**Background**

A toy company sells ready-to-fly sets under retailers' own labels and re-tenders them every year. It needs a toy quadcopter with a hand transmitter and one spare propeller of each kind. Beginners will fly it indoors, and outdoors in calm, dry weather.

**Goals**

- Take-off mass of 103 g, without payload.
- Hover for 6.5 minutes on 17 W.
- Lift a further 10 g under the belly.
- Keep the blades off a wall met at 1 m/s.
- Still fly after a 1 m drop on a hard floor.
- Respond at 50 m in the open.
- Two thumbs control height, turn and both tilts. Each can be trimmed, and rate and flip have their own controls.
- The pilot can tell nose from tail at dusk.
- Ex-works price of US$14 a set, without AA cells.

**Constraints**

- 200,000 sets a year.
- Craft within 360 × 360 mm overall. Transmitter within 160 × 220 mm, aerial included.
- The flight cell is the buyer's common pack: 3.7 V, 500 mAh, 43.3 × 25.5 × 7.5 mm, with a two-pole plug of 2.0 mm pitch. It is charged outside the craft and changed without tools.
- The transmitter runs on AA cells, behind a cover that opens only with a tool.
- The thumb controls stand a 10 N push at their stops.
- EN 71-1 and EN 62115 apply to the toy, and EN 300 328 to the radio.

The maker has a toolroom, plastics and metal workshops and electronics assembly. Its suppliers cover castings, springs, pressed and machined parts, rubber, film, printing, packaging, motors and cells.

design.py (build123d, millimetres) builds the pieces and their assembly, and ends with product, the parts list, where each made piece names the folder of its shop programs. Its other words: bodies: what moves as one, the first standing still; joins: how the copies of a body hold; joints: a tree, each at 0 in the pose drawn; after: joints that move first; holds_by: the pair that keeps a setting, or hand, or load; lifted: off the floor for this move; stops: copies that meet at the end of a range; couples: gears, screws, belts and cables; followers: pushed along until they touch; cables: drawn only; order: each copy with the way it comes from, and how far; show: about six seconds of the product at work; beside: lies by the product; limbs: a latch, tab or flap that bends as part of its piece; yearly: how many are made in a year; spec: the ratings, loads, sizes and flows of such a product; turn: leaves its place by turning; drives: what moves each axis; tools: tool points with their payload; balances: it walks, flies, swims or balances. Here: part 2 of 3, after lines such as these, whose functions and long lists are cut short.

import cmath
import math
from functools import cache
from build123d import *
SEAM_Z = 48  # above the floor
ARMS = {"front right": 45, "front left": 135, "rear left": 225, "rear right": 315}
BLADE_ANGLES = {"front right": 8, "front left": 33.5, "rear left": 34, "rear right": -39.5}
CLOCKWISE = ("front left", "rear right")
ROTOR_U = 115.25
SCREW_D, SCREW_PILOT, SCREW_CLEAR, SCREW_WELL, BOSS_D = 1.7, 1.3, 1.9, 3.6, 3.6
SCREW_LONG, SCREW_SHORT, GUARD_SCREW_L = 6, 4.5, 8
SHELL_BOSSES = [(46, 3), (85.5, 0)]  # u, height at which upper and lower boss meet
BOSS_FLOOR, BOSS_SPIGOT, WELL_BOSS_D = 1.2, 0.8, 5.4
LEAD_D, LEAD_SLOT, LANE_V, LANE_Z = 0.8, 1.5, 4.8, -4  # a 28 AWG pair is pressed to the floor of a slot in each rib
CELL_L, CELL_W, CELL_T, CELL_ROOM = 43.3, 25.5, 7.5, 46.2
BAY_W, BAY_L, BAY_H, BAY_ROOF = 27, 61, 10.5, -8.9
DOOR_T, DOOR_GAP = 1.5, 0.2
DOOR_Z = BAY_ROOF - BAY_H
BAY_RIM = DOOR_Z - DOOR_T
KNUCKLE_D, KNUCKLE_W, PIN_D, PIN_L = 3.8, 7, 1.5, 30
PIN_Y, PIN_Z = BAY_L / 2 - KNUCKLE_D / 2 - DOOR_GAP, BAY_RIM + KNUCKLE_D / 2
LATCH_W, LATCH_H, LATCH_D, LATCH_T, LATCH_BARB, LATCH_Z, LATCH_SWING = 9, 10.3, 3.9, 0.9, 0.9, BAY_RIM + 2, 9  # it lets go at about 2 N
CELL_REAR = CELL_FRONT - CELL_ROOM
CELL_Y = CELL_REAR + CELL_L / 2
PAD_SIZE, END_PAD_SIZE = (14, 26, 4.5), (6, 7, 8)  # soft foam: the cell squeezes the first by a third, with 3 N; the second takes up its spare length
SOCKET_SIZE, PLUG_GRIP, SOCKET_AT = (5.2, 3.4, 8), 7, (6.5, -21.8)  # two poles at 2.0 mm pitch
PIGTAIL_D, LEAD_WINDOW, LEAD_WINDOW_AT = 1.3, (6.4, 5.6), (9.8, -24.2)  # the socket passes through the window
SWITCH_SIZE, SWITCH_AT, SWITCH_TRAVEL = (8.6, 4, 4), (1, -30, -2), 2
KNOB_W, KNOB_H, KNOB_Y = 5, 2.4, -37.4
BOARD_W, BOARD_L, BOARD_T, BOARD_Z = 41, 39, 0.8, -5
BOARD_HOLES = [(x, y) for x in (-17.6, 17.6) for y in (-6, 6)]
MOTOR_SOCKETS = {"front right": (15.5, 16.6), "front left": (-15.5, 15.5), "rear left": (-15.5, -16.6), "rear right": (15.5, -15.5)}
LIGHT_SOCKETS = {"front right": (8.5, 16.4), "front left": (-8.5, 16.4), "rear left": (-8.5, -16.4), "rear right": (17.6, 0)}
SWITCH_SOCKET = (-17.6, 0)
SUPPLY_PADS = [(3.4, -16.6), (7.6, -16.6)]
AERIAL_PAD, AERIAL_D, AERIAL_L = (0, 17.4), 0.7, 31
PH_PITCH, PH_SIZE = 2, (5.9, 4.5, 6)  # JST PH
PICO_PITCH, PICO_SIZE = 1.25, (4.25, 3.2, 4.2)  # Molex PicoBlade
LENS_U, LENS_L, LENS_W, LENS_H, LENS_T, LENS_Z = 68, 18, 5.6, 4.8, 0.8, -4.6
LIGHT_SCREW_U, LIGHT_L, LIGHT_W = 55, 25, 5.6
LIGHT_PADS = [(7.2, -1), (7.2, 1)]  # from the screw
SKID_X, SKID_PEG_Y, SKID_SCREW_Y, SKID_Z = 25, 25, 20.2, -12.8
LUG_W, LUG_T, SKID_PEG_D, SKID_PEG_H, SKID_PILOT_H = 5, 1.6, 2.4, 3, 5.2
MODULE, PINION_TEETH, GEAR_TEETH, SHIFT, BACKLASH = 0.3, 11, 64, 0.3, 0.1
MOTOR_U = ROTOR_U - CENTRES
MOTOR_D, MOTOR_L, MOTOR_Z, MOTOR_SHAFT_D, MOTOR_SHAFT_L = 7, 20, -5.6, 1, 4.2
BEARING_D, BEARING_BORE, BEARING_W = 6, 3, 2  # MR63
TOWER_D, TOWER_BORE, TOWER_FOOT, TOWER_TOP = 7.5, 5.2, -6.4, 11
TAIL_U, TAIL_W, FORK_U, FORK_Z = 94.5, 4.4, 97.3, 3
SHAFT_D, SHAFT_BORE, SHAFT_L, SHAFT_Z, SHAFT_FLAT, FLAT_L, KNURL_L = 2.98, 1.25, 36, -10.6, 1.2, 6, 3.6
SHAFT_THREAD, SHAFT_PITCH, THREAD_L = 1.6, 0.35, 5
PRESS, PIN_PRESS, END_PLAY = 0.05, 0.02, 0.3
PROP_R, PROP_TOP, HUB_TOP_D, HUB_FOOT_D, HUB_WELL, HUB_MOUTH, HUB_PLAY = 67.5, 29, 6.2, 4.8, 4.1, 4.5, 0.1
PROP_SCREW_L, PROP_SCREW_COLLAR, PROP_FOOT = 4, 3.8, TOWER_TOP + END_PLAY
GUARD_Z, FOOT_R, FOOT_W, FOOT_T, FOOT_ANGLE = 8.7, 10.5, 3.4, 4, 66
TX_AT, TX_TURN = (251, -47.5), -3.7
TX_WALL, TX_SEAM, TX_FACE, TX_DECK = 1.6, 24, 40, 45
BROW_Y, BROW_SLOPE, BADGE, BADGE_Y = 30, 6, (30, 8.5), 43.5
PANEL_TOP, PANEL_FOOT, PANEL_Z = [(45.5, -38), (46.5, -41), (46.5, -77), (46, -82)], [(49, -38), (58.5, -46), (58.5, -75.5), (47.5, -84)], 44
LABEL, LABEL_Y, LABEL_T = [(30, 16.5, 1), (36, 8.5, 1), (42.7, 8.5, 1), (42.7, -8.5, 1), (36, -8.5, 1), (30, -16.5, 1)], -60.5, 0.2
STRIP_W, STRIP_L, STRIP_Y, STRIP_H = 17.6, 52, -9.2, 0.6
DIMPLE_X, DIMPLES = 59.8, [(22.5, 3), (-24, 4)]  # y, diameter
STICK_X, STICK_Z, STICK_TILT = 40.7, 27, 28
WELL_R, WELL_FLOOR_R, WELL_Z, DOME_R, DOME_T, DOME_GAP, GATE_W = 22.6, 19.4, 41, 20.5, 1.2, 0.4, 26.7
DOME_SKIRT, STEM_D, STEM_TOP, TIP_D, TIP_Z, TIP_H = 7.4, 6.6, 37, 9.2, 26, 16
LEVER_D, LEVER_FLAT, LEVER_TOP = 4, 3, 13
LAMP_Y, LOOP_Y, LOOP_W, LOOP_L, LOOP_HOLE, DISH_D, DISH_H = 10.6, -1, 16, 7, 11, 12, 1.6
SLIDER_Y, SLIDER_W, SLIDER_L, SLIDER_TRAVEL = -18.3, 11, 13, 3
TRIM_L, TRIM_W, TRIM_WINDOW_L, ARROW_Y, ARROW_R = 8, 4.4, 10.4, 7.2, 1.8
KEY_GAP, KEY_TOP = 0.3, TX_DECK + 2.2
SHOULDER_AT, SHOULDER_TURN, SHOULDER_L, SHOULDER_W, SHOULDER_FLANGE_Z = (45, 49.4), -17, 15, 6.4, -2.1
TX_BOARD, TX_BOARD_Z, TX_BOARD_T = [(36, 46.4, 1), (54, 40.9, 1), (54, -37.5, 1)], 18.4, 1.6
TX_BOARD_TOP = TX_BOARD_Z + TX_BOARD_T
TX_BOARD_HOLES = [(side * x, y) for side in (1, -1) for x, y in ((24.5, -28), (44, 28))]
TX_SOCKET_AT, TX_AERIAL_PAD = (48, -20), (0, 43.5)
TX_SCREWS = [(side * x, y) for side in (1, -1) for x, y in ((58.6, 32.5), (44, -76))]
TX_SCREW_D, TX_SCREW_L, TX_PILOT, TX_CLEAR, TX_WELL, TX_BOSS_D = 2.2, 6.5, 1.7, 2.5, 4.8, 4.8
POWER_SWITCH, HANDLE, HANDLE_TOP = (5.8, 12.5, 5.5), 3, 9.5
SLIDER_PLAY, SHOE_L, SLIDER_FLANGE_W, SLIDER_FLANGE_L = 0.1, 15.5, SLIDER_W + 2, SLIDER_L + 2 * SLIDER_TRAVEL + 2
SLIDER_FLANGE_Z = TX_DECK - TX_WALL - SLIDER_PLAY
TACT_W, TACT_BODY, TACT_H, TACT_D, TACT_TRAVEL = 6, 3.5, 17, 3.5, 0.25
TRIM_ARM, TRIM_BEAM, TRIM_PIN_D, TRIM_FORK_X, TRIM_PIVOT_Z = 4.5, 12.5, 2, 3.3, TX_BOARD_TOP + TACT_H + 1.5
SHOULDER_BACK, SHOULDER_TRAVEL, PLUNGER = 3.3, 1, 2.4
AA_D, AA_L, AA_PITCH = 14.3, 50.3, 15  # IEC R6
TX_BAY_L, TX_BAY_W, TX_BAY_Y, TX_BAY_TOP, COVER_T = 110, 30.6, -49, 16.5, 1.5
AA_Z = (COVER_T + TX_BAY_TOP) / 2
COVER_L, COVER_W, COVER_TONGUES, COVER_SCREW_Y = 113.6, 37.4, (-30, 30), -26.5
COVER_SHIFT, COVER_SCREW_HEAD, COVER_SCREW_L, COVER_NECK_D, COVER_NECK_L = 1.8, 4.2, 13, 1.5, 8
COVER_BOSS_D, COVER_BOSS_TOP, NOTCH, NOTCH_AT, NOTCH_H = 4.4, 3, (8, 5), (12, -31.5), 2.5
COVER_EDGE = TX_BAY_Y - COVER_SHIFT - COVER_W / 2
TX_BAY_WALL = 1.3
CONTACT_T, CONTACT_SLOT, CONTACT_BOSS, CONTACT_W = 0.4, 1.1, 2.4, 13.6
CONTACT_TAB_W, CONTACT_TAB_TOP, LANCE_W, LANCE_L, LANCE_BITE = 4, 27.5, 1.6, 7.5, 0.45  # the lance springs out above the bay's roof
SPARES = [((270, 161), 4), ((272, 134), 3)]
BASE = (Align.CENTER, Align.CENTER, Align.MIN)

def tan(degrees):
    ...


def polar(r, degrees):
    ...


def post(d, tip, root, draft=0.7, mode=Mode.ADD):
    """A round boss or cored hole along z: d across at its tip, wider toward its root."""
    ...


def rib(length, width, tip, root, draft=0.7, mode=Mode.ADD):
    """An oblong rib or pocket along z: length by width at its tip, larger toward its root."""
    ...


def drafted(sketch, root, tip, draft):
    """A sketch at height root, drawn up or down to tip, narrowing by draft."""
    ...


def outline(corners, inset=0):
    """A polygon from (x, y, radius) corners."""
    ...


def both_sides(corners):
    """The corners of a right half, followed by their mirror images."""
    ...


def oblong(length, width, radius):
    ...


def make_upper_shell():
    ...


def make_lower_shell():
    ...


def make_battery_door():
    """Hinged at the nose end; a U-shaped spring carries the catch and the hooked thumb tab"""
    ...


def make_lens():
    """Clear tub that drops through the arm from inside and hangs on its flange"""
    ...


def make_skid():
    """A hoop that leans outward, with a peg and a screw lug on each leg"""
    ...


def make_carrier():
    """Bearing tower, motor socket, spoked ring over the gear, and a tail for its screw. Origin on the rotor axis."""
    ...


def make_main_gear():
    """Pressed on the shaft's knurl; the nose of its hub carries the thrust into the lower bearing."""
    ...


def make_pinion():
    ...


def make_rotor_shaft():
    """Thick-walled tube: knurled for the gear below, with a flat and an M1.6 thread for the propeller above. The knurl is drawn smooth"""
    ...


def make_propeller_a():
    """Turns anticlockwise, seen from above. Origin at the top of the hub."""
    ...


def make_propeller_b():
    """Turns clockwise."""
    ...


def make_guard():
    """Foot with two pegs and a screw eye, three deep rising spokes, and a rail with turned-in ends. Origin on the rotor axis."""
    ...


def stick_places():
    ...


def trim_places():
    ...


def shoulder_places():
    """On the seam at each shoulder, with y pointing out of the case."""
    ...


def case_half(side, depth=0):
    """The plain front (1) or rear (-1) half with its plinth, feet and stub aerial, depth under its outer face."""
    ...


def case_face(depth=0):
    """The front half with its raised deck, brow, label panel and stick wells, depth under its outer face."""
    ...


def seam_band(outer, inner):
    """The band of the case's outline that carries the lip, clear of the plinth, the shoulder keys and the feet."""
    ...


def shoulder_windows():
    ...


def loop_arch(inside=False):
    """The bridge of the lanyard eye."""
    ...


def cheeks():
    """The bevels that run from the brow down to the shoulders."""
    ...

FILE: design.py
def trim_forks():
    """Two forks under the deck that take a trim key's pins"""
    with BuildPart() as p:
        with Locations((TRIM_FORK_X, 0), (-TRIM_FORK_X, 0)):
            rib(1.1, TRIM_PIN_D + 3.2, TRIM_PIVOT_Z - 2, TX_DECK - 1, 0.5)
            rib(3, TRIM_PIN_D + 0.15, TRIM_PIVOT_Z + TRIM_PIN_D / 2 + 0.1, TRIM_PIVOT_Z - 3, 0.5, Mode.SUBTRACT)
            rib(3, TRIM_PIN_D + 0.15, TRIM_PIVOT_Z - 1.4, TRIM_PIVOT_Z - 3, 30, Mode.SUBTRACT)
    return p.part


@cache
def make_front_case():
    with BuildPart() as room:
        add(case_face(TX_WALL))
        with Locations(*TX_SCREWS):
            post(TX_BOSS_D, TX_SEAM, TX_DECK, mode=Mode.SUBTRACT)
    with BuildPart() as p:
        add(case_face())
        add(cheeks())
        with Locations((0, STRIP_Y)):
            add(drafted(oblong(STRIP_W, STRIP_L, 2), TX_DECK - 0.1, TX_DECK + STRIP_H, 20))
        add(room.part, mode=Mode.SUBTRACT)
        with Locations(*TX_BOARD_HOLES):
            post(TX_BOSS_D, TX_BOARD_TOP, TX_FACE - 1)
        with Locations(*[(x, y) for x, y in TX_BOARD_HOLES if y < 0]):
            post(TX_BOSS_D + 0.44, TX_FACE - 1, TX_DECK - 1)
        with Locations(*trim_places()):
            add(trim_forks())
        # Rails that guide the power slider's flange
        with Locations(*[(side * (SLIDER_FLANGE_W / 2 + 0.7), SLIDER_Y + SLIDER_TRAVEL / 2) for side in (1, -1)]):
            rib(1, SLIDER_FLANGE_L + SLIDER_TRAVEL, SLIDER_FLANGE_Z - 2, TX_DECK - 1, 1)
        with BuildPart(mode=Mode.SUBTRACT):
            with BuildSketch(Plane.XY.offset(TX_SEAM)):
                add(seam_band(0.75, TX_WALL + 0.5))
            extrude(amount=1.6)
            add(shoulder_windows())
            with BuildSketch(Plane.XY.offset(TX_DECK - 2.5)):
                with Locations(*trim_places()):
                    RectangleRounded(TRIM_W + 2 * KEY_GAP, TRIM_WINDOW_L, 0.8)
                with Locations((0, SLIDER_Y + SLIDER_TRAVEL / 2)):
                    RectangleRounded(SLIDER_W + 2 * KEY_GAP, SLIDER_L + SLIDER_TRAVEL + 3 * KEY_GAP, 0.8)
                with Locations((0, LAMP_Y)):
                    Circle(2.6)
                with Locations((0, LOOP_Y)):
                    Rectangle(LOOP_HOLE, LOOP_L + 0.2)
            extrude(amount=4)
            # Dish under the lanyard eye, arrows beside the trim keys, and the field for the badge
            dish_r = (DISH_D**2 / 4 + DISH_H**2) / (2 * DISH_H)
            with Locations((0, LOOP_Y, TX_DECK + STRIP_H - DISH_H + dish_r)):
                Sphere(dish_r, rotation=(0, 90, 0))
            with BuildSketch(Plane.XY.offset(TX_DECK - 0.3)):
                with Locations(*trim_places()), PolarLocations(ARROW_Y, 2, 90):
                    RegularPolygon(ARROW_R, 3)
            extrude(amount=1)
            with Locations(Pos(0, BROW_Y, TX_DECK) * Rot(-BROW_SLOPE, 0, 0) * Pos(0, BADGE_Y - BROW_Y)):
                rib(*BADGE, -0.3, 0.1, 20)
            with stick_places():
                add(drafted(oblong(GATE_W, GATE_W, 7.5), WELL_Z - 0.8, TX_DECK + 6, 0.01))
            for y, d in DIMPLES:
                with Locations((DIMPLE_X, y), (-DIMPLE_X, y)):
                    post(d - 0.6, TX_DECK - 0.5, TX_DECK + 0.1, 30)
            with Locations((0, LABEL_Y)):
                rib(88, 37, PANEL_Z - 0.3, PANEL_Z + 0.1, 20)
            with Locations(*TX_SCREWS):
                post(TX_PILOT - 0.25, TX_FACE - TX_WALL, TX_SEAM)
            with Locations(*TX_BOARD_HOLES):
                post(TX_PILOT - 0.25, TX_BOARD_TOP + 15, TX_BOARD_TOP)
        add(loop_arch() - loop_arch(inside=True))
    return p.part


def cover_outline(gap=0):
    half_l, half_w = COVER_L / 2, COVER_W / 2
    ear = COVER_SCREW_Y - TX_BAY_Y + 4.5
    return Pos(0, TX_BAY_Y) * outline(both_sides([(4.5, ear, 3), (4.5, half_w - COVER_SHIFT, 1.5), (half_l, half_w - COVER_SHIFT, 3), (half_l, -half_w - COVER_SHIFT, 3)]), gap)


@cache
def cell_bay():
    """The room for four AA cells, with slots that take the contacts"""
    with BuildPart() as p:
        with Locations((0, TX_BAY_Y)):
            rib(TX_BAY_L, TX_BAY_W, TX_BAY_TOP, 0, 0.5)
            with Locations(*[(i * (TX_BAY_L / 2 - 1.6), j * TX_BAY_W / 2) for i in (1, -1) for j in (1, -1)]):
                rib(0.8, 4, COVER_T + 1, TX_BAY_TOP + 1, 0.5, Mode.SUBTRACT)
            with Locations((TX_BAY_L / 2 - 1.6, 0)):
                rib(0.8, 5, COVER_T + 1, TX_BAY_TOP + 1, 0.5, Mode.SUBTRACT)
            with Locations(*[(TX_BAY_L / 2, k * AA_PITCH) for k in (-1, 0, 1)]):
                rib(3, AA_PITCH - CONTACT_W - 0.24, COVER_T + 1, TX_BAY_TOP + 1, 0.5, Mode.SUBTRACT)
    return p.part


@cache
def make_rear_case():
    """Rear half with the cell bay, the screw wells and the lip"""
    with BuildPart() as room:
        add(case_half(-1, TX_WALL))
        with BuildPart(mode=Mode.SUBTRACT):
            with Locations((0, TX_BAY_Y)):
                rib(TX_BAY_L + 2 * TX_BAY_WALL, TX_BAY_W + 2 * TX_BAY_WALL, TX_BAY_TOP + TX_BAY_WALL, 0)
            add(drafted(cover_outline(-1.4), 0, COVER_T + 1.4, 1))
            with Locations((0, COVER_SCREW_Y)):
                post(TX_BOSS_D, COVER_SCREW_L + 1, 0)
                post(COVER_BOSS_D + 2.8, COVER_BOSS_TOP + 1.5, 0)
            with Locations(NOTCH_AT):
                rib(NOTCH[0] + 2.8, NOTCH[1] + 2.8, NOTCH_H + 1.3, 0)
            with Locations(*TX_SCREWS):
                post(TX_WELL + 2.4, TX_SEAM, 0)
            # Pins that bear the board under the sticks
            with stick_places():
                post(2.2, TX_BOARD_Z, 0)
    with BuildPart() as p:
        add(case_half(-1))
        add(room.part, mode=Mode.SUBTRACT)
        with BuildSketch(Plane.XY.offset(TX_SEAM)):
            add(seam_band(0.85, TX_WALL))
        extrude(amount=1.4)
        with BuildPart(mode=Mode.SUBTRACT):
            add(shoulder_windows())
            add(cell_bay())
            add(drafted(cover_outline(-KEY_GAP), 0, COVER_T, 1))
            with Locations(*[(x, COVER_EDGE) for x in COVER_TONGUES]):
                rib(9, 7, TX_WALL, 4, 0)
            with Locations(*[(x, COVER_EDGE + 1.65) for x in COVER_TONGUES]):
                rib(9, 3.7, 0, 4, 0)
            # Slots in the bay's roof for the contacts' tabs
            tab_x = (TX_BAY_L - CONTACT_SLOT) / 2
            with Locations((-tab_x, TX_BAY_Y), *[(tab_x, TX_BAY_Y + side * AA_PITCH / 2) for side in (1, -1)]):
                rib(CONTACT_SLOT, CONTACT_TAB_W + 0.4, TX_BAY_TOP - 0.1, TX_BAY_TOP + 2, 0)
            # Notch that lets a nail under the cover
            with Locations(NOTCH_AT):
                rib(*NOTCH, NOTCH_H, -1, 3)
            with Locations((0, COVER_SCREW_Y)):
                post(COVER_BOSS_D + 0.6, COVER_BOSS_TOP + 0.2, 0, 3)
                post(TX_CLEAR, COVER_NECK_L, 0)
                post(TX_PILOT, 0, COVER_SCREW_L + 2, 0)
            with Locations(*TX_SCREWS):
                post(TX_WELL, TX_SEAM - 1.5, -1)
                post(TX_CLEAR, TX_SEAM - 2, TX_SEAM, 0)
    return p.part


@cache
def make_cell_cover():
    """Two tongues hook under the case; a screw keeps children out. It is threaded through the narrow boss once, and then stays there by its neck"""
    with BuildPart() as p:
        add(drafted(cover_outline(), 0, COVER_T, 1))
        with BuildSketch(*[Plane.YZ.offset(x) for x in COVER_TONGUES]):
            Polygon((COVER_EDGE + 2, COVER_T), (COVER_EDGE + 1.8, 2.9), (COVER_EDGE - 2, 2.9), (COVER_EDGE - 2, 2.1), (COVER_EDGE - 0.8, TX_WALL + 0.1), (COVER_EDGE + 0.1, TX_WALL + 0.1), (COVER_EDGE + 0.1, COVER_T), align=None)
        extrude(amount=4, both=True)
        with Locations((0, COVER_SCREW_Y)):
            post(COVER_BOSS_D, COVER_BOSS_TOP, COVER_T, 3)
            Cone(COVER_SCREW_HEAD / 2 + 0.1, TX_PILOT / 2, COVER_SCREW_HEAD / 2 + 0.1 - TX_PILOT / 2, align=BASE, mode=Mode.SUBTRACT)
            post(TX_PILOT, 0, COVER_BOSS_TOP, 0, Mode.SUBTRACT)
    return p.part


@cache
def make_stick_dome():
    """Origin at the stick's pivot. Its socket takes the module's flatted lever."""
    with BuildPart() as p:
        with BuildSketch(Plane.XZ):
            Circle(DOME_R)
            Circle(DOME_R - DOME_T, mode=Mode.SUBTRACT)
            Polygon((0, DOME_SKIRT), (30, DOME_SKIRT), (30, 30), (0, 30), align=None, mode=Mode.INTERSECT)
        revolve(axis=Axis.Z)
        post(STEM_D, LEVER_TOP - 5, DOME_R - 1)
        post(STEM_D, TIP_Z, DOME_R - 1, 0.5)
        post(STEM_D - 0.8, STEM_TOP, TIP_Z, 0.5)
        with BuildSketch(Plane.XY.offset(LEVER_TOP)):
            Circle((LEVER_D - PRESS) / 2)
            Rectangle(LEVER_D, LEVER_FLAT - PRESS, mode=Mode.INTERSECT)
        extrude(amount=-5, mode=Mode.SUBTRACT)
        post(2.2, STEM_TOP - 3, LEVER_TOP, 0.7, Mode.SUBTRACT)
    return p.part


@cache
def make_stick_tip():
    """A barrel with a dished end, cemented on the stem. Origin at the stick's pivot."""
    top, bore = TIP_Z + TIP_H, (STEM_D - 0.8 + 0.06) / 2
    with BuildPart() as p:
        with BuildSketch(Plane.XZ):
            with BuildLine():
                ThreePointArc((TIP_D / 2, TIP_Z), (TIP_D / 2 - 0.3, TIP_Z + 8), (3.7, top - 0.6))
                Polyline((3.7, top - 0.6), (3.2, top), (2.3, top), (1.9, top - 2.5), (0, top - 2.5), (0, STEM_TOP + 0.5), (bore, STEM_TOP + 0.5),
                         (bore + (STEM_TOP - TIP_Z) * tan(0.5), TIP_Z), (TIP_D / 2, TIP_Z))
            make_face()
        revolve(axis=Axis.Z)
    return p.part


@cache
def make_trim_key():
    """A lever that rocks on two pins in the forks of the case. Its feet stand on two tact switches, which centre it."""
    under = TRIM_PIVOT_Z - TRIM_PIN_D / 2
    with BuildPart() as p:
        with BuildSketch(Plane.XY.offset(TRIM_PIVOT_Z)):
            RectangleRounded(TRIM_W + 0.4, TRIM_BEAM, 0.8)
        extrude(amount=TRIM_PIN_D / 2 + 0.1, both=True)
        add(drafted(oblong(TRIM_W + 0.2, TRIM_L + 0.2, 0.8), TRIM_PIVOT_Z, KEY_TOP, 1))
        chamfer(p.faces().sort_by(Axis.Z)[-1].edges(), 0.6)
        with Locations((0, 0, TRIM_PIVOT_Z)):
            Cylinder(TRIM_PIN_D / 2, 2 * TRIM_FORK_X + 1.4, rotation=(0, 90, 0))
        with Locations(*[(0, side * TRIM_ARM, TX_BOARD_TOP + TACT_H + 0.8) for side in (1, -1)]):
            Cylinder(0.8, 2.4, rotation=(0, 90, 0))
        add(drafted(oblong(TRIM_W - 2, TRIM_L - 2.2, 0.4), under - 0.2, KEY_TOP - 1.2, 1), mode=Mode.SUBTRACT)
    return p.part


@cache
def make_power_slider():
    """It runs between the deck, on its flange, and the top of the switch, on its long shoe, so that the handle in its stem is pushed but not bent. Flange and shoe"""
    sole = TX_BOARD_TOP + POWER_SWITCH[2] + SLIDER_PLAY
    with BuildPart() as p:
        add(drafted(oblong(SLIDER_W, SLIDER_L, 0.8), SLIDER_FLANGE_Z, KEY_TOP, 2))
        chamfer(p.faces().sort_by(Axis.Z)[-1].edges(), 0.6)
        with GridLocations(0, 2.4, 1, 3):
            rib(SLIDER_W - 3.5, 0.7, KEY_TOP + 0.5, KEY_TOP, 20)
        add(drafted(oblong(SLIDER_FLANGE_W, SLIDER_FLANGE_L, 0.8), SLIDER_FLANGE_Z, SLIDER_FLANGE_Z - 1.2, 2))
        add(drafted(oblong(SLIDER_W - 2.6, SLIDER_L - 2.6, 0.5), SLIDER_FLANGE_Z - 1.2, KEY_TOP - 1.3, 2), mode=Mode.SUBTRACT)
        rib(HANDLE + 2.2, HANDLE + 2.2, sole, KEY_TOP - 1.2, 0.5)
        rib(1, SHOE_L, sole, SLIDER_FLANGE_Z - 0.5, 0.5)
        rib(1, SLIDER_L - 2, sole, KEY_TOP - 1.2, 0.5)
        rib(HANDLE - PRESS, HANDLE - PRESS, sole, TX_BOARD_TOP + HANDLE_TOP + 0.2, 0, Mode.SUBTRACT)
        rib(HANDLE - 0.5, HANDLE - 0.5, KEY_TOP - 2, TX_BOARD_TOP + HANDLE_TOP, 0.5, Mode.SUBTRACT)
    return p.part


@cache
def make_shoulder_key():
    """Rate and flip key, pushed on the switch's square plunger. Its z points out of the case, from the outline."""
    with BuildPart() as p:
        add(drafted(oblong(SHOULDER_L, SHOULDER_W, 2), SHOULDER_FLANGE_Z, 2.4, 1))
        fillet(p.faces().sort_by(Axis.Z)[-1].edges(), 1)
        add(drafted(oblong(SHOULDER_L + 2.4, SHOULDER_W + 1.2, 2), SHOULDER_FLANGE_Z, -SHOULDER_BACK, 2))
        with Locations((-4.4, 0), (4.4, 0)):
            add(drafted(oblong(3.8, SHOULDER_W - 2.4, 0.8), -SHOULDER_BACK, 1.2, 1), mode=Mode.SUBTRACT)
        rib(PLUNGER - PRESS, PLUNGER - PRESS, -SHOULDER_BACK, 2.5 - SHOULDER_BACK, 0, Mode.SUBTRACT)
        post(1.8, 1.2, 2.5 - SHOULDER_BACK, 1, Mode.SUBTRACT)
    return p.part


@cache
def make_panel_label():
    with BuildPart() as p:
        with BuildSketch():
            add(outline(both_sides(LABEL)))
        extrude(amount=LABEL_T)
    return p.part


# ================================================================ Circuit boards
def bare_board(shape, thickness, holes, d):
    with BuildPart() as p:
        with BuildSketch():
            add(shape)
            with Locations(*holes):
                Circle(d / 2, mode=Mode.SUBTRACT)
        extrude(amount=thickness)
    return p.part


def make_flight_board():
    return bare_board(oblong(BOARD_W, BOARD_L, 1.5), BOARD_T, BOARD_HOLES, SCREW_CLEAR)


def make_light_board():
    """Origin at its screw; it is fitted with its LEDs facing the lens."""
    return bare_board(Pos((LIGHT_L - LIGHT_W) / 2, 0) * oblong(LIGHT_L, LIGHT_W, 1), BOARD_T, [(0, 0)], SCREW_CLEAR)


def make_transmitter_board():
    return bare_board(outline(both_sides(TX_BOARD)), TX_BOARD_T, TX_BOARD_HOLES, TX_CLEAR)


# ================================================================ Bought parts
@cache
def make_pan_screw(d, length, collar=0):
    """Cross-recessed pan head; origin under the head. A tapping screw, or with a collar of that diameter a machine screw."""
    head_r, head_h, point = (0.9 * d, 0.81 * d, 0.12 * d) if collar else (0.94 * d, 0.82 * d, 0.8 * d)
    brim = [(collar / 2, 0, 0), (collar / 2, 0.3, 0), (head_r, 0.3, 0)] if collar else [(head_r, 0, 0)]
    with BuildPart() as p:
        with BuildSketch(Plane.XZ):
            add(outline([(0, -length, 0), (d * (0.38 if collar else 0.1), -length, 0), (d / 2, point - length, 0), (d / 2, 0, 0), *brim, (head_r, head_h, 0.45 * d), (0, head_h, 0)]))
        revolve(axis=Axis.Z)
        with BuildSketch(Plane.XZ, Plane.YZ):
            Polygon((-0.12 * d, 0.15 * d), (0.12 * d, 0.15 * d), (0.55 * d, head_h), (-0.55 * d, head_h), align=None)
        extrude(amount=0.12 * d, both=True, mode=Mode.SUBTRACT)
    return p.part


def make_cover_screw():
    """Captive countersunk tapping screw, with a neck between head and thread; origin at the top of its head."""
    r, head, neck = TX_SCREW_D / 2, COVER_SCREW_HEAD / 2, COVER_NECK_D / 2
    with BuildPart() as p:
        with BuildSketch(Plane.XZ):
            Polygon((0, -COVER_SCREW_L), (neck, -COVER_SCREW_L), (r, 0.6 - COVER_SCREW_L), (r, -COVER_NECK_L), (neck, -COVER_NECK_L), (neck, neck - head), (head, 0), (0, 0), align=None)
        revolve(axis=Axis.Z)
        with BuildSketch(Plane.XZ, Plane.YZ):
            Polygon((-0.25, -1.1), (0.25, -1.1), (1.2, 0), (-1.2, 0), align=None)
        extrude(amount=0.25, both=True, mode=Mode.SUBTRACT)
    return p.part


def make_door_pin():
    """The knurl that bites into the bay's wall is drawn smooth"""
    with BuildPart() as p:
        Cylinder(PIN_D / 2, PIN_L, align=BASE)
        chamfer(p.edges().filter_by(GeomType.CIRCLE), 0.15)
    return p.part


def make_motor():
    """Coreless 720 motor: can, end cap and the fixed magnet inside its winding. Origin on its front face."""
    r, bore = MOTOR_D / 2, MOTOR_SHAFT_D / 2 + 0.02
    with BuildPart() as p:
        with BuildSketch(Plane.XZ):
            Polygon((bore, 0), (r - 0.3, 0), (r, 0.3), (r, MOTOR_L - 1.8), (r - 1.2, MOTOR_L - 1.8), (r - 1.2, MOTOR_L), (0, MOTOR_L), (0, 17.3), (r - 0.35, 17.3),
                    (r - 0.35, 1), (2.3, 1), (2.3, 15.5), (bore, 15.5), align=None)
        revolve(axis=Axis.Z)
    return p.part


def make_motor_rotor():
    """Shaft and cup winding; the knurl on the shaft's end is drawn smooth"""
    r = MOTOR_SHAFT_D / 2
    with BuildPart() as p:
        with BuildSketch(Plane.XZ):
            Polygon((0, -MOTOR_SHAFT_L), (r - 0.1, -MOTOR_SHAFT_L), (r, 0.1 - MOTOR_SHAFT_L), (r, 15.6), (2.45, 15.6), (2.45, 2), (3, 2), (3, 16.6), (1, 16.6), (1, 17.2), (0, 17.2), align=None)
        revolve(axis=Axis.Z)
    return p.part


def make_bearing_ring(outer):
    """The outer ring carries the balls and their cage, drawn as one ring"""
    with BuildPart() as p:
        with BuildSketch(Plane.XZ):
            inside, outside = (1.95, BEARING_D / 2) if outer else (BEARING_BORE / 2, 1.9)
            with Locations(((inside + outside) / 2, BEARING_W / 2)):
                Rectangle(outside - inside, BEARING_W)
            with Locations((2.2, BEARING_W / 2)):
                Circle(0.48 if outer else 0.5, mode=Mode.ADD if outer else Mode.SUBTRACT)
            if outer:
                with Locations((0, 0), (0, BEARING_W)):
                    Rectangle(TOWER_BORE, 0.4, mode=Mode.SUBTRACT)
        revolve(axis=Axis.Z)
    return p.part


def make_aerial(rise, turn):
    """A quarter wave of stiff wire: it rises from its pad, runs toward +y and may turn to the left."""
    run = AERIAL_L - rise
    with BuildPart() as p:
        with BuildLine() as wire:
            FilletPolyline((0, 0, 0), (0, 0, rise), *([(0, 8, rise), (8 - run, 8, rise)] if turn else [(0, run, rise)]), radius=2.5)
        with BuildSketch():
            Circle(AERIAL_D / 2)
        sweep(path=wire.line)
    return p.part


def make_cell():
    with BuildPart() as p:
        Box(CELL_W, CELL_L, CELL_T, align=BASE)
        fillet(p.edges().filter_by(Axis.Y), 2)
        chamfer(p.faces().filter_by(Plane.XZ).edges(), 0.5)
    return p.part


def make_cell_pad(size):
    with BuildPart() as p:
        Box(*size, align=BASE)
    return p.part


def make_socket(size):
    """A shrouded two-pole header with a keyway."""
    length, width, height = size
    with BuildPart() as p:
        Box(length, width, height, align=BASE)
        with Locations((0, 0, 1.5)):
            Box(length - 1, width - 1, height, align=BASE, mode=Mode.SUBTRACT)
            with Locations((0, width / 2)):
                Box(1.2, 2, height, align=BASE, mode=Mode.SUBTRACT)
    return p.part


def make_plug(size, grip=1.5):
    """The keyed plug for that header, drawn mated, with a body to grip beyond the header's mouth."""
    length, width, height = size
    with BuildPart() as p:
        with Locations((0, 0, 1.5)):
            Box(length - 1.04, width - 1.04, height - 1.5, align=BASE)
            with Locations((0, width / 2 - 0.5)):
                Box(1.1, 1, height - 1.5, align=BASE)
        with Locations((0, 0, height)):
            Box(length, width, grip, align=BASE)
    return p.part


def make_craft_switch():
    """Slide switch; its knob points to -y. Origin in its middle."""
    length, depth, height = SWITCH_SIZE
    with BuildPart() as p:
        Box(length, depth, height)
        Box(4 + SWITCH_TRAVEL, depth - 1.2, height - 1.2, mode=Mode.SUBTRACT)
        with Locations((0, -depth / 2)):
            Box(2.2 + SWITCH_TRAVEL, 2, 2.1, mode=Mode.SUBTRACT)
    return p.part


def make_craft_switch_knob():
    _, depth, height = SWITCH_SIZE
    reach = SWITCH_AT[1] - KNOB_Y
    with BuildPart() as p:
        Box(4, depth - 1.3, height - 1.3)
        Box(2, reach - 1, 2, align=(Align.CENTER, Align.MAX, Align.CENTER))
        with Locations((0, -reach)):
            Box(KNOB_W, reach - depth / 2 - 0.4, KNOB_H, align=(Align.CENTER, Align.MIN, Align.CENTER))
        fillet(p.faces().sort_by(Axis.Y)[0].edges(), 0.5)
    return p.part


def make_stick_module():
    """Frame with its two potentiometers; its springs and friction pad are inside. Origin at the pivot."""
    with BuildPart() as p:
        with Locations((0, 0, TX_BOARD_TOP - STICK_Z)):
            Box(13, 13, 10, align=BASE)
            Box(9.7, 11.4, 10, align=BASE, mode=Mode.SUBTRACT)
            Box(13, 13, 1, align=BASE)
            with Locations((8.2, 0)):
                Box(3.4, 9.5, 10, align=BASE)
            with Locations((0, -8.2)):
                Box(9.5, 3.4, 10, align=BASE)
        Cylinder(1.03, 12.4, rotation=(0, 90, 0), mode=Mode.SUBTRACT)
    return p.part


def make_stick_gimbal():
    """The cradle that tilts about x and carries the lever's pivot."""
    with BuildPart() as p:
        Box(9.6, 7, 3)
        Cylinder(1, 12.3, rotation=(0, 90, 0))
        Box(7, LEVER_D + 0.1, 3, mode=Mode.SUBTRACT)
        Cylinder(0.83, 7, rotation=(90, 0, 0), mode=Mode.SUBTRACT)
    return p.part


def make_stick_lever():
    with BuildPart() as p:
        with Locations((0, 0, -1.5)):
            Cylinder(LEVER_D / 2, LEVER_TOP + 1.5, align=BASE)
        Cylinder(0.8, 6.8, rotation=(90, 0, 0))
        with Locations(*[(0, side * (LEVER_FLAT / 2 + 1), LEVER_TOP - 5.5) for side in (1, -1)]):
            Box(6, 2, 6, align=BASE, mode=Mode.SUBTRACT)
    return p.part


def make_shoulder_switch():
    """Right-angle push switch. Origin on its front face; the plunger points to +y."""
    with BuildPart() as p:
        with Locations((0, 0, TX_BOARD_TOP - TX_SEAM)):
            Box(7.2, 5, 7.2, align=(Align.CENTER, Align.MAX, Align.MIN))
        Box(PLUNGER + 0.1, 2, PLUNGER + 0.1, mode=Mode.SUBTRACT)
        with Locations((0, -1)):
            Box(4.1, 1.5 + SHOULDER_TRAVEL, 4.1, align=(Align.CENTER, Align.MAX, Align.CENTER), mode=Mode.SUBTRACT)
    return p.part


def make_shoulder_plunger():
    with BuildPart() as p:
        with Locations((0, -1)):
            Box(4, 1.5, 4, align=(Align.CENTER, Align.MAX, Align.CENTER))
            Box(PLUNGER, SHOULDER_TRAVEL + 4, PLUNGER, align=(Align.CENTER, Align.MIN, Align.CENTER))
    return p.part


def make_power_switch():
    """Upright slide switch; origin under its middle."""
    width, length, height = POWER_SWITCH
    with BuildPart() as p:
        Box(width, length, height, align=BASE)
        with Locations((0, 0, 1.5)):
            Box(width - 1.2, HANDLE + 2.5 + SLIDER_TRAVEL, height - 2.2, align=BASE, mode=Mode.SUBTRACT)
            Box(HANDLE + 0.1, HANDLE + 0.2 + SLIDER_TRAVEL, height, align=BASE, mode=Mode.SUBTRACT)
    return p.part


def make_power_switch_handle():
    width, _, height = POWER_SWITCH
    with BuildPart() as p:
        with Locations((0, 0, 1.55)):
            Box(width - 1.3, HANDLE + 2.5, height - 2.3, align=BASE)
            Box(HANDLE, HANDLE, HANDLE_TOP - 1.55, align=BASE)
    return p.part


def make_tact_switch():
    """Origin under its middle; the snap dome is inside."""
    with BuildPart() as p:
        Box(TACT_W, TACT_W, TACT_BODY, align=BASE)
        post(TACT_D + 1.1, 1.5 - TACT_TRAVEL, TACT_BODY - 0.5, 0, Mode.SUBTRACT)
        post(TACT_D + 0.1, 1.5, TACT_BODY, 0, Mode.SUBTRACT)
    return p.part


def make_tact_button():
    with BuildPart() as p:
        post(TACT_D + 1, 1.5, TACT_BODY - 0.5, 0)
        post(TACT_D, 1.5, TACT_BODY + 1, 0)
        post(TACT_D - 0.4, TACT_H, TACT_BODY + 1, 0.9)
    return p.part


def make_lamp():
    """5 mm LED on a spacer."""
    top = TX_DECK + STRIP_H + 1 - TX_BOARD_TOP
    with BuildPart() as p:
        Cylinder(2.5, top, align=BASE)
        fillet(p.edges().sort_by(Axis.Z)[-1], 2.3)
        with Locations((0, 0, top - 8.6)):
            Cylinder(2.9, 1, align=BASE)
    return p.part


def make_aa_cell():
    with BuildPart() as p:
        Cylinder(AA_D / 2, AA_L - 1.2, align=BASE)
        chamfer(p.edges().filter_by(GeomType.CIRCLE), 0.45)
        Cylinder(2.55, AA_L, align=BASE)
    return p.part


def make_contact(plus=None, minus=None):
    """Cell contact of spring strip, with a stud at y = plus and a conical spring at y = minus. Its back lies on x = 0. Folded edges fill the slots of the bay;
    a lance in its tab locks it above the roof. The spring is drawn as the cells hold it, pressed in by 3 mm, and as a plain cone"""
    spring = TX_BAY_L - 2 * AA_L - CONTACT_BOSS
    width, height = CONTACT_W if None in (plus, minus) else TX_BAY_W - 0.4, TX_BAY_TOP - COVER_T - 0.3
    catch, reach = TX_BAY_TOP + TX_BAY_WALL + 0.05 - AA_Z, CONTACT_SLOT + LANCE_BITE
    upright = (Align.MIN, Align.CENTER, Align.MIN)
    with BuildPart() as p:
        with Locations((0, 0, TX_BAY_TOP - AA_Z - height)):
            Box(CONTACT_T, width, height, align=upright)
            with GridLocations(0, width - CONTACT_T, 1, 2):
                Box(CONTACT_SLOT - 0.1, CONTACT_T, height - 1, align=upright)
        Box(CONTACT_T, CONTACT_TAB_W, CONTACT_TAB_TOP - AA_Z, align=upright)
        with Locations((0, 0, catch - 0.2)):
            Box(CONTACT_T, LANCE_W + 0.4, LANCE_L + 0.2, align=upright, mode=Mode.SUBTRACT)
        with BuildSketch(Plane.XZ):
            Polygon((reach - CONTACT_T, catch), (reach, catch), (CONTACT_T, catch + LANCE_L), (0, catch + LANCE_L), align=None)
        extrude(amount=LANCE_W / 2, both=True)
        if plus is not None:
            with Locations(Location((0, plus, 0), (0, 90, 0))):
                Cone(3.6, 2.4, CONTACT_BOSS, align=BASE)
        if minus is not None:
            with BuildSketch(Plane.XY):
                with Locations((0, minus)):
                    Polygon((CONTACT_T, 4.2), (spring, 2.6), (spring, 2), (CONTACT_T, 3.6), align=None)
            revolve(axis=Axis((0, minus, 0), (1, 0, 0)))
    return p.part


# ================================================================ Places
CRAFT = Pos(0, 0, SEAM_Z)
TX = Pos(*TX_AT) * Rot(0, 0, TX_TURN)
FLIP = Rot(180, 0, 0)
ON_ARM = {name: CRAFT * Rot(0, 0, angle) for name, angle in ARMS.items()}
ON_ROTOR = {name: CRAFT * Pos(polar(ROTOR_U, angle)) * Rot(0, 0, BLADE_ANGLES[name]) for name, angle in ARMS.items()}
ON_BOARD = CRAFT * Pos(0, 0, BOARD_Z + BOARD_T)
ON_TX_BOARD = TX * Pos(0, 0, TX_BOARD_TOP)
ON_SKID = [CRAFT * Rot(0, 0, turn) * Pos(SKID_X, 0, SKID_Z) for turn in (0, 180)]
ON_STICK = [TX * Pos(side * STICK_X, 0, STICK_Z) for side in (-1, 1)]
ON_BATTERY_SOCKET = CRAFT * Pos(*SOCKET_AT, DOOR_Z + SOCKET_SIZE[0] / 2) * Rot(0, -90, 0)
ON_TX_SOCKET = TX * Pos(*TX_SOCKET_AT, TX_BOARD_Z) * FLIP
TACT_PLACES = [place * Pos(0, side * TRIM_ARM) for place in trim_places() for side in (1, -1)]
MOTOR_PLUGS = {name: ON_BOARD * Pos(x, y) * Rot(0, 0, 0 if x > 0 else 180) for name, (x, y) in MOTOR_SOCKETS.items()}
LIGHT_Z = LENS_Z + LENS_T + BOARD_T
SMALL_SOCKETS = [ON_BOARD * Pos(x, y) * Rot(0, 0, 0 if y else 90) for x, y in (*LIGHT_SOCKETS.values(), SWITCH_SOCKET)]
SHOULDER_SWITCHES = [place * Pos(0, -SHOULDER_BACK - SHOULDER_TRAVEL - 0.5) for place in shoulder_places()]
ROWS = (TX_BAY_Y - AA_PITCH / 2, TX_BAY_Y + AA_PITCH / 2)
AA_END = TX_BAY_L / 2 - CONTACT_BOSS

def gear_turn(arm):
    """How far the main gear stands turned from the blades so that a tooth gap faces the motor."""
    return (ARMS[arm] - BLADE_ANGLES[arm]) % (360 / GEAR_TEETH)


def point(place, x=0, y=0, z=0):
    return [round(c, 3) for c in (place * Pos(x, y, z)).position]


def way(place, x, y, z):
    return [round(c, 4) for c in (place * Pos(x, y, z)).position - place.position]


def copies(name, count, first=1):
    return [f"{name}-{k}" for k in range(first, first + count)]


if __name__ == "__main__":
    long_screw, short_screw, tx_screw = make_pan_screw(SCREW_D, SCREW_LONG), make_pan_screw(SCREW_D, SCREW_SHORT), make_pan_screw(TX_SCREW_D, TX_SCREW_L)
    bearing_places = [Pos(ROTOR_U, 0, z) for z in (TOWER_FOOT, TOWER_TOP - BEARING_W)]
    outer_ring, inner_ring, motor, motor_rotor = make_bearing_ring(True), make_bearing_ring(False), make_motor(), make_motor_rotor()
    light_board, aa_cell = make_light_board(), make_aa_cell()
    assembly = Compound(children=[
        CRAFT * make_lower_shell(),  # Lower shell-1
        CRAFT * make_upper_shell(),  # Upper shell-1
        *[arm * Pos(u, 0, meet - BOSS_FLOOR) * FLIP * long_screw for arm in ON_ARM.values() for u, meet in SHELL_BOSSES],  # Shell screw
        *[arm * Pos(ROTOR_U, 0, GUARD_Z) * make_guard() for arm in ON_ARM.values()],  # Guard
        *[arm * Pos(ROTOR_U + FOOT_R, 0, GUARD_Z + FOOT_T) * make_pan_screw(SCREW_D, GUARD_SCREW_L) for arm in ON_ARM.values()],  # Guard screw
        *[skid * make_skid() for skid in ON_SKID],  # Skid
        *[skid * Pos(0, side * SKID_SCREW_Y, -LUG_T) * FLIP * long_screw for skid in ON_SKID for side in (1, -1)],  # Skid screw
        *[arm * Pos(ROTOR_U, 0) * make_carrier() for arm in ON_ARM.values()],  # Carrier
        *[arm * Pos(TAIL_U, 0) * long_screw for arm in ON_ARM.values()],  # Carrier screw
        *[arm * seat * outer_ring for arm in ON_ARM.values() for seat in bearing_places],  # Bearing outer ring
        *[arm * seat * inner_ring for arm in ON_ARM.values() for seat in bearing_places],  # Bearing inner ring
        *[arm * Pos(MOTOR_U, 0, MOTOR_Z) * motor for arm in ON_ARM.values()],  # Motor
        *[arm * Pos(MOTOR_U, 0, MOTOR_Z) * motor_rotor for arm in ON_ARM.values()],  # Motor rotor
        *[arm * Pos(MOTOR_U, 0, MOTOR_Z - MOTOR_SHAFT_L) * make_pinion() for arm in ON_ARM.values()],  # Pinion
        *[ON_ROTOR[arm] * Rot(0, 0, gear_turn(arm)) * make_main_gear() for arm in ARMS],  # Main gear
        *[rotor * Pos(0, 0, SHAFT_Z) * make_rotor_shaft() for rotor in ON_ROTOR.values()],  # Rotor shaft
        *[ON_ROTOR[arm] * Pos(0, 0, PROP_TOP) * make_propeller_a() for arm in ARMS if arm not in CLOCKWISE],  # Propeller A
        *[ON_ROTOR[arm] * Pos(0, 0, PROP_TOP) * make_propeller_b() for arm in CLOCKWISE],  # Propeller B
        *[rotor * Pos(0, 0, SHAFT_Z + SHAFT_L) * make_pan_screw(SHAFT_THREAD, PROP_SCREW_L, PROP_SCREW_COLLAR) for rotor in ON_ROTOR.values()],  # Propeller screw
        *[arm * Pos(LENS_U, 0, LENS_Z) * make_lens() for arm in ON_ARM.values()],  # Lens
        *[arm * Pos(LIGHT_SCREW_U, 0, LIGHT_Z) * FLIP * light_board for name, arm in ON_ARM.items() if "front" in name],  # Front light board
        *[arm * Pos(LIGHT_SCREW_U, 0, LIGHT_Z) * FLIP * light_board for name, arm in ON_ARM.items() if "rear" in name],  # Rear light board
        *[arm * Pos(LIGHT_SCREW_U, 0, LIGHT_Z) * short_screw for arm in ON_ARM.values()],  # Light screw
        CRAFT * Pos(0, 0, BOARD_Z) * make_flight_board(),  # Flight board-1
        *[ON_BOARD * Pos(hole) * long_screw for hole in BOARD_HOLES],  # Board screw
        *[place * make_socket(PH_SIZE) for place in MOTOR_PLUGS.values()],  # Motor socket
        *[place * make_plug(PH_SIZE) for place in MOTOR_PLUGS.values()],  # Motor plug
        *[place * make_socket(PICO_SIZE) for place in SMALL_SOCKETS],  # Small socket
        *[place * make_plug(PICO_SIZE) for place in SMALL_SOCKETS],  # Small plug
        ON_BOARD * Pos(AERIAL_PAD) * make_aerial(6, turn=True),  # Craft aerial-1
        CRAFT * Pos(SWITCH_AT) * make_craft_switch(),  # Craft switch-1
        CRAFT * Pos(SWITCH_AT) * Pos(-SWITCH_TRAVEL / 2, 0) * make_craft_switch_knob(),  # Craft switch knob-1
        ON_BATTERY_SOCKET * make_socket(SOCKET_SIZE),  # Battery socket-1
        ON_BATTERY_SOCKET * make_plug(SOCKET_SIZE, PLUG_GRIP),  # Battery plug-1
        CRAFT * Pos(0, CELL_Y, DOOR_Z) * make_cell(),  # Flight cell-1
        CRAFT * Pos(0, CELL_Y, BAY_ROOF) * FLIP * make_cell_pad(PAD_SIZE),  # Foam pad-1
        CRAFT * Pos(0, BAY_L / 2, DOOR_Z + CELL_T / 2 + 1) * Rot(90, 0, 0) * make_cell_pad(END_PAD_SIZE),  # End pad-1
        CRAFT * make_battery_door(),  # Battery door-1
        CRAFT * Pos(-PIN_L / 2, PIN_Y, PIN_Z) * Rot(0, 90, 0) * make_door_pin(),  # Door pin-1
        Pos(*SPARES[0][0], PROP_TOP - PROP_FOOT) * Rot(0, 0, SPARES[0][1]) * make_propeller_b(),  # Spare propeller B-1
        Pos(*SPARES[1][0], PROP_TOP - PROP_FOOT) * Rot(0, 0, SPARES[1][1]) * make_propeller_a(),  # Spare propeller A-1
        TX * make_rear_case(),  # Rear case-1
        TX * make_front_case(),  # Front case-1
        *[TX * Pos(x, y, TX_SEAM - 1.5) * FLIP * tx_screw for x, y in TX_SCREWS],  # Case screw
        TX * Pos(0, 0, TX_BOARD_Z) * make_transmitter_board(),  # Transmitter board-1
        *[TX * Pos(x, y, TX_BOARD_Z) * FLIP * tx_screw for x, y in TX_BOARD_HOLES],  # Transmitter board screw
        ON_TX_SOCKET * make_socket(PH_SIZE),  # Supply socket-1
        ON_TX_SOCKET * make_plug(PH_SIZE),  # Supply plug-1
        ON_STICK[0] * make_stick_module(),  # Throttle module-1
        ON_STICK[0] * make_stick_gimbal(),  # Throttle gimbal-1
        ON_STICK[0] * make_stick_lever(),  # Throttle lever-1
        ON_STICK[1] * make_stick_module(),  # Stick module-1
        ON_STICK[1] * make_stick_gimbal(),  # Stick gimbal-1
        ON_STICK[1] * make_stick_lever(),  # Stick lever-1
        *[stick * make_stick_dome() for stick in ON_STICK],  # Stick dome
        *[stick * make_stick_tip() for stick in ON_STICK],  # Stick tip
        *[TX * place * make_trim_key() for place in trim_places()],  # Trim key
        *[ON_TX_BOARD * place * make_tact_switch() for place in TACT_PLACES],  # Trim switch
        *[ON_TX_BOARD * place * make_tact_button() for place in TACT_PLACES],  # Trim button
        *[TX * place * Rot(-90, 0, 0) * make_shoulder_key() for place in shoulder_places()],  # Shoulder key
        *[TX * place * make_shoulder_switch() for place in SHOULDER_SWITCHES],  # Shoulder switch
        *[TX * place * make_shoulder_plunger() for place in SHOULDER_SWITCHES],  # Shoulder plunger
        ON_TX_BOARD * Pos(0, SLIDER_Y + SLIDER_TRAVEL / 2) * make_power_switch(),  # Power switch-1
        ON_TX_BOARD * Pos(0, SLIDER_Y) * make_power_switch_handle(),  # Power switch handle-1
        TX * Pos(0, SLIDER_Y) * make_power_slider(),  # Power slider-1
        ON_TX_BOARD * Pos(0, LAMP_Y) * make_lamp(),  # Lamp-1
        ON_TX_BOARD * Pos(TX_AERIAL_PAD) * make_aerial(TX_SEAM - TX_BOARD_TOP, turn=False),  # Transmitter aerial-1
        TX * Pos(0, LABEL_Y, PANEL_Z - 0.3) * make_panel_label(),  # Panel label-1
        TX * Pos(-TX_BAY_L / 2, TX_BAY_Y, AA_Z) * make_contact(-AA_PITCH / 2, AA_PITCH / 2),  # Bridge contact-1
        TX * Pos(TX_BAY_L / 2, ROWS[1], AA_Z) * Rot(0, 0, 180) * make_contact(plus=0),  # Plus contact-1
        TX * Pos(TX_BAY_L / 2, ROWS[0], AA_Z) * Rot(0, 0, 180) * make_contact(minus=0),  # Minus contact-1
        *[TX * Pos(side * (AA_END - k * AA_L), y, AA_Z) * Rot(0, side * 90, 0) * aa_cell for side, y in zip((-1, 1), ROWS) for k in (1, 2)],  # AA cell
        TX * make_cell_cover(),  # Cell cover-1
        TX * Pos(0, COVER_SCREW_Y, 0.1) * FLIP * make_cover_screw(),  # Cover screw-1
    ])


# ================================================================ Product
UP, DOWN = [0, 0, 1], [0, 0, -1]
WHITE, CREAM, ORANGE = "#f4f1ee plastic", "#f3eedd plastic", "#f4561e plastic"
PROPELLERS = dict(zip(ARMS, ("Propeller A-1", "Propeller B-1", "Propeller A-2", "Propeller B-2")))
LIGHTS = [*copies("Front light board", 2), *copies("Rear light board", 2)]
STICKS = [(1, "left", "throttle", "yaw"), (2, "right", "pitch", "roll")]
UNITS = {1: "Throttle", 2: "Stick"}
TRIM_KEYS = list(enumerate(("yaw trim", "throttle trim", "pitch trim", "roll trim"), 1))
TRIM_BUTTONS = [(2 * k - 1 + n, k, f"{name} button {n + 1}") for k, name in TRIM_KEYS for n in (0, 1)]  # switch, key, name
SHOULDER_KEYS = [(1, "rate key"), (2, "flip key")]
NUMBERED = list(enumerate(ARMS, 1))


def made(folder, material, finish, **more):
    return {"folder": folder, "material": material, "finish": finish, **more}


def bought(name, material, finish, grams, **more):
    return {"bought": name, "material": material, "finish": finish, "grams": grams, **more}


def put(names, direction, travel, **more):
    return {"put": [names] if isinstance(names, str) else names, "from": direction, "travel": travel, **more}


def lead(d, colour, *spots):
    """A wire through (place, point) or (place, point, direction) spots."""
    return {"d": d, "finish": f"{colour} plastic", "through": [["frame", point(place, *at), *[way(place, *v) for v in heading]] for place, at, *heading in spots]}


def light_side(name):
    """The side of an arm along which its light's leads run; the motor's take the other."""
    return 1 if Vector(LIGHT_SOCKETS[name]).rotate(Axis.Z, -ARMS[name]).Y > 0 else -1


def motor_leads(name):
    """Through the slots of both ribs and the carrier's fork. Red or white is plus, and leaves from pin 1 of every plug."""
    arm, plug, side, along = ON_ARM[name], MOTOR_PLUGS[name], -light_side(name), (1, 0, 0)
    for k, colour in zip((-1, 1), ("red", "blue") if name in CLOCKWISE else ("white", "black")):
        v = -k * LEAD_D / 2
        yield lead(LEAD_D, colour, (plug, (k * PH_PITCH / 2, 0, PH_SIZE[2] + 1.5), UP), (arm, (28, side * 1.5 + 1.5 * v, 7.6), (1, side * 0.3, -0.2)),
                   *[(arm, (u, side * LANE_V + v, LANE_Z + LEAD_D / 2), along) for u, _ in SHELL_BOSSES],
                   (arm, (91, side * 4 + v, -0.6), (1, -side * 0.5, 1)), (arm, (FORK_U, v, FORK_Z + LEAD_D / 2), along),
                   (arm, (MOTOR_U - 4.05, v, 6.2), UP), (arm, (MOTOR_U - 4.05, v, 11), UP), (arm, (MOTOR_U - 2.3, v, MOTOR_Z + MOTOR_L - 0.7), (1, 0, 0.7)))


def light_leads(name, plug):
    """Through the slot of the first rib. Red leaves from pin 1 of the plug, the switched plus."""
    arm, side = ON_ARM[name], light_side(name)
    for k, colour in zip((-1, 1), ("black", "red")):
        u, v = LIGHT_PADS[(k + 1) // 2]
        yield lead(LEAD_D, colour, (plug, (-k * PICO_PITCH / 2, 0, PICO_SIZE[2] + 1.5), UP), (arm, (24, side * 9 - k * 0.5, 5.5), (1, 0, -0.1)),
                   (arm, (SHELL_BOSSES[0][0], side * LANE_V - k * LEAD_D / 2, LANE_Z + LEAD_D / 2), (1, 0, 0)),
                   (arm, (LIGHT_SCREW_U + 3.5, side * 2 - k * 0.6, 0.2), (1, -side * 0.4, 0)), (arm, (LIGHT_SCREW_U + u, -v, LIGHT_Z), DOWN))


def supply_leads():
    (socket_x, socket_y), half = SOCKET_AT, PH_PITCH / 2
    plug_x = socket_x - SOCKET_SIZE[2] - PLUG_GRIP
    for k, colour, pad, row, fold_y in zip((-1, 1), ("red", "black"), SUPPLY_PADS, ROWS[::-1], (socket_y - 0.8, socket_y - 5.6)):
        # The cell's own lead, about 30 long, is folded back over the plugs
        yield lead(PIGTAIL_D, colour, (ON_BATTERY_SOCKET, (k * half, 0, SOCKET_SIZE[2] + PLUG_GRIP), UP),
                   (CRAFT, (plug_x - 4, (socket_y + fold_y) / 2, -13.3 + k * half / 2), (0, fold_y - socket_y, 7 - k * half)), (CRAFT, (plug_x, fold_y, BAY_ROOF - 0.9), (1, 0, 0)),
                   (CRAFT, (2 * k - 3, fold_y, BAY_ROOF - 0.9), (1, 0, 0)), (CRAFT, (5 + 2 * k, CELL_REAR, DOOR_Z + CELL_T - 1.2), (0.8 - 0.4 * k, 1, -0.4)))
        # The craft's lead is about 70 long. Its slack lies in a loop above the roof, and lets the socket out 35 beyond the bay's rim
        rise = (socket_x + 5 - k * 0.7, socket_y - 1)
        yield lead(PIGTAIL_D, colour, (ON_BATTERY_SOCKET, (k * half, 0, 0), DOWN), (CRAFT, (*rise, -11.5), UP), (CRAFT, (*rise, 0), UP), (CRAFT, (4, rise[1], 6.5 - k * 0.7), (-1, 0, 0)),
                   (CRAFT, (-5, -15, 8 - k * 0.7), (0, 1, 0)), (CRAFT, (pad[0] - 4, -7, 7.6 - k * 0.7), (1, 0, -0.2)),
                   (CRAFT, (pad[0] + 1, -13, 4), (0, -1, -0.8)), (ON_BOARD, (*pad, 0), DOWN))
        yield lead(0.6, colour, (CRAFT * Pos(SWITCH_AT), (k + 1, SWITCH_SIZE[1] / 2, 0), (0, 1, 0)), (CRAFT, (-2 + k * 0.5, -21, 1), (-0.5, 1, 0.4)), (CRAFT, (-12 + k * 0.5, -7, 4.5), (-0.6, 1, 0)),
                   (SMALL_SOCKETS[-1], (k * PICO_PITCH / 2, 0, PICO_SIZE[2] + 1.5), DOWN))
        # The transmitter's leads are soldered to the tabs after the contacts have snapped in. Over 130 long, they are plugged in while the halves lie side by side
        side = TX_BAY_L / 2 + 6
        yield lead(1, colour, (TX, (TX_BAY_L / 2, row, CONTACT_TAB_TOP - 1), (1, 0, 0)), (TX, (side + k * 0.7, row + 3, 18), (0, 0.5, -1)), (TX, (side + k * 0.7, -28, 6), (0, 1, -0.1)),
                   (TX, (side - 3 + k * 0.7, 4, 3.5), (-0.3, 1, 0)), (TX, (STICK_X, 13 + k * 0.7, 3), (-1, 0, 0)), (TX, (28 - k * 0.7, -3, 3), (0, -1, 0)),
                   (TX, (TX_SOCKET_AT[0] - 8, TX_SOCKET_AT[1] - k * 0.7, 3.5), (1, 0, 0)), (ON_TX_SOCKET, (k * half, 0, PH_SIZE[2] + 1.5), DOWN))


def drive_steps(k, name):
    lower, upper = [[f"Bearing {ring} ring-{n}" for ring in ("outer", "inner")] for n in (2 * k - 1, 2 * k)]
    return [{"group": f"{name} drive", "steps": [
        {"put": [f"Carrier-{k}"]}, put(lower, DOWN, 6), put(upper, UP, 6),
        {"group": f"{name} motor", "steps": [{"put": [f"Motor-{k}", f"Motor rotor-{k}"]}, put(f"Pinion-{k}", DOWN, 6)]}, put(f"@{name} motor", UP, 24),
        {"group": f"{name} shaft", "steps": [{"put": [f"Rotor shaft-{k}"]}, put(f"Main gear-{k}", DOWN, 8)]}, put(f"@{name} shaft", DOWN, 32)]},
        put(f"@{name} drive", UP, 25)]


TX_PAIRS = ("Stick dome", "Stick tip", "Shoulder key", "Shoulder switch", "Shoulder plunger")
TX_FOURS = ("Case screw", "Transmitter board screw", "Trim key", "AA cell")
TX_EIGHTS = ("Trim switch", "Trim button")
TX_SINGLES = ("Rear case", "Front case", "Transmitter board", "Transmitter aerial", "Power switch", "Power switch handle", "Power slider", "Lamp", "Panel label", "Supply socket", "Supply plug",
              "Bridge contact", "Plus contact", "Minus contact", "Cell cover", "Cover screw", *[f"{unit} {part}" for unit in UNITS.values() for part in ("module", "gimbal", "lever")])
TX_PARTS = [copy for count, names in ((1, TX_SINGLES), (2, TX_PAIRS), (4, TX_FOURS), (8, TX_EIGHTS)) for name in names for copy in copies(name, count)]
JOYSTICKS = {"Throttle": "two-axis joystick module, 2 x 10k, one axis spring centred, one held by friction", "Stick": "two-axis joystick module, 2 x 10k, spring centred"}
MOTOR = "coreless brushed DC motor 7 x 20, 3.7 V, 1.8 A, 1.1 mN m at 32000 rpm, knurled shaft"
BEARING = "open ball bearing MR63 3 x 6 x 2"
TACT = "tact switch 6 x 6 x 17, spring return, 2.5 N, 0.25 mm travel, 50 mA"
BATTERY_PLUG = "keyed two-pole wire-to-wire battery connector, 2.0 mm pitch, 9 A"
LATCH_TOP = (0, -BAY_L / 2 + DOOR_GAP + LATCH_D / 2, BAY_RIM + LATCH_H - LATCH_T / 2)

product = {
    "name": "Toy quadcopter with transmitter",
    "yearly": 200000,
    "pieces": {
        "Lower shell": made("lower_shell", "ABS", WHITE),
        "Upper shell": made("upper_shell", "ABS", WHITE),
        "Battery door": made("battery_door", "ABS", WHITE),
        "Guard": made("guard", "PP", WHITE),
        "Skid": made("skid", "PA6", WHITE),
        "Lens": made("lens", "PS", "clear"),
        "Carrier": made("carrier", "PA6", "black plastic"),
        "Pinion": made("pinion", "PA6", "#e8e2c4 plastic"),
        "Main gear": made("main_gear", "acetal (POM)", "white plastic"),
        "Rotor shaft": made("rotor_shaft", "free-cutting steel 11SMnPb30", "blackened steel",
                            threads=[{"male": False, "d": SHAFT_THREAD, "pitch": SHAFT_PITCH, "from": [0, 0, SHAFT_L], "to": [0, 0, SHAFT_L - THREAD_L]}]),
        "Propeller A": made("propeller_a", "PP", WHITE),
        "Propeller B": made("propeller_b", "PP", WHITE),
        "Spare propeller A": made("propeller_a", "PP", WHITE),
        "Spare propeller B": made("propeller_b", "PP", WHITE),
        "Flight board": made("flight_board", "FR4", "green plastic"),
        "Front light board": made("front_light_board", "FR4", "white plastic"),
        "Rear light board": made("rear_light_board", "FR4", "white plastic"),
        "Motor": bought(MOTOR, "steel", "nickel", 2.8),
        "Motor rotor": bought(MOTOR, "copper", "copper", 0.6),
        "Bearing outer ring": bought(BEARING, "steel", "steel", 0.15),
        "Bearing inner ring": bought(BEARING, "steel", "steel", 0.05),
        "Flight cell": bought("lithium polymer cell 752540, 3.7 V 500 mAh 25 C, with protection circuit", "lithium polymer", "aluminium", 14.6),
        "Foam pad": bought("self-adhesive soft polyurethane foam pad 14 x 26 x 4.5, 8 kPa when squeezed by a third", "foam", "black rubber", 0.05),
        "End pad": bought("self-adhesive soft polyurethane foam pad 6 x 7 x 8, 8 kPa when squeezed by a third", "foam", "black rubber", 0.01),
        "Battery socket": bought(BATTERY_PLUG, "PA6", "white plastic", 0.2),
        "Battery plug": bought(BATTERY_PLUG, "PA6", "white plastic", 0.25),
        **{name: bought("two-pole connector JST PH, 2 A", "PA6", "white plastic", 0.1) for name in ("Motor socket", "Supply socket")},
        **{name: bought("two-pole connector JST PH, 2 A", "PA6", "white plastic", 0.08) for name in ("Motor plug", "Supply plug")},
        "Small socket": bought("two-pole connector Molex PicoBlade, 1 A", "PA6", "#e8e2c4 plastic", 0.04),
        "Small plug": bought("two-pole connector Molex PicoBlade, 1 A", "PA6", "#e8e2c4 plastic", 0.03),
        "Craft switch": bought("miniature slide switch 8.6 x 4 x 4 with cap, 2 mm travel, 0.5 A", "steel", "nickel", 0.25),
        "Craft switch knob": bought("miniature slide switch 8.6 x 4 x 4 with cap, 2 mm travel, 0.5 A", "acetal (POM)", "white plastic", 0.08),
        "Door pin": bought(f"hinge pin {PIN_D} x {PIN_L}, knurled at one end", "steel", "nickel", 0.42),
        **{name: {"bought": f"TAPPING {SCREW_D}x{SCREW_LONG}"} for name in ("Shell screw", "Carrier screw", "Skid screw", "Board screw")},
        "Guard screw": {"bought": f"TAPPING {SCREW_D}x{GUARD_SCREW_L}"},
        "Light screw": {"bought": f"TAPPING {SCREW_D}x{SCREW_SHORT}"},
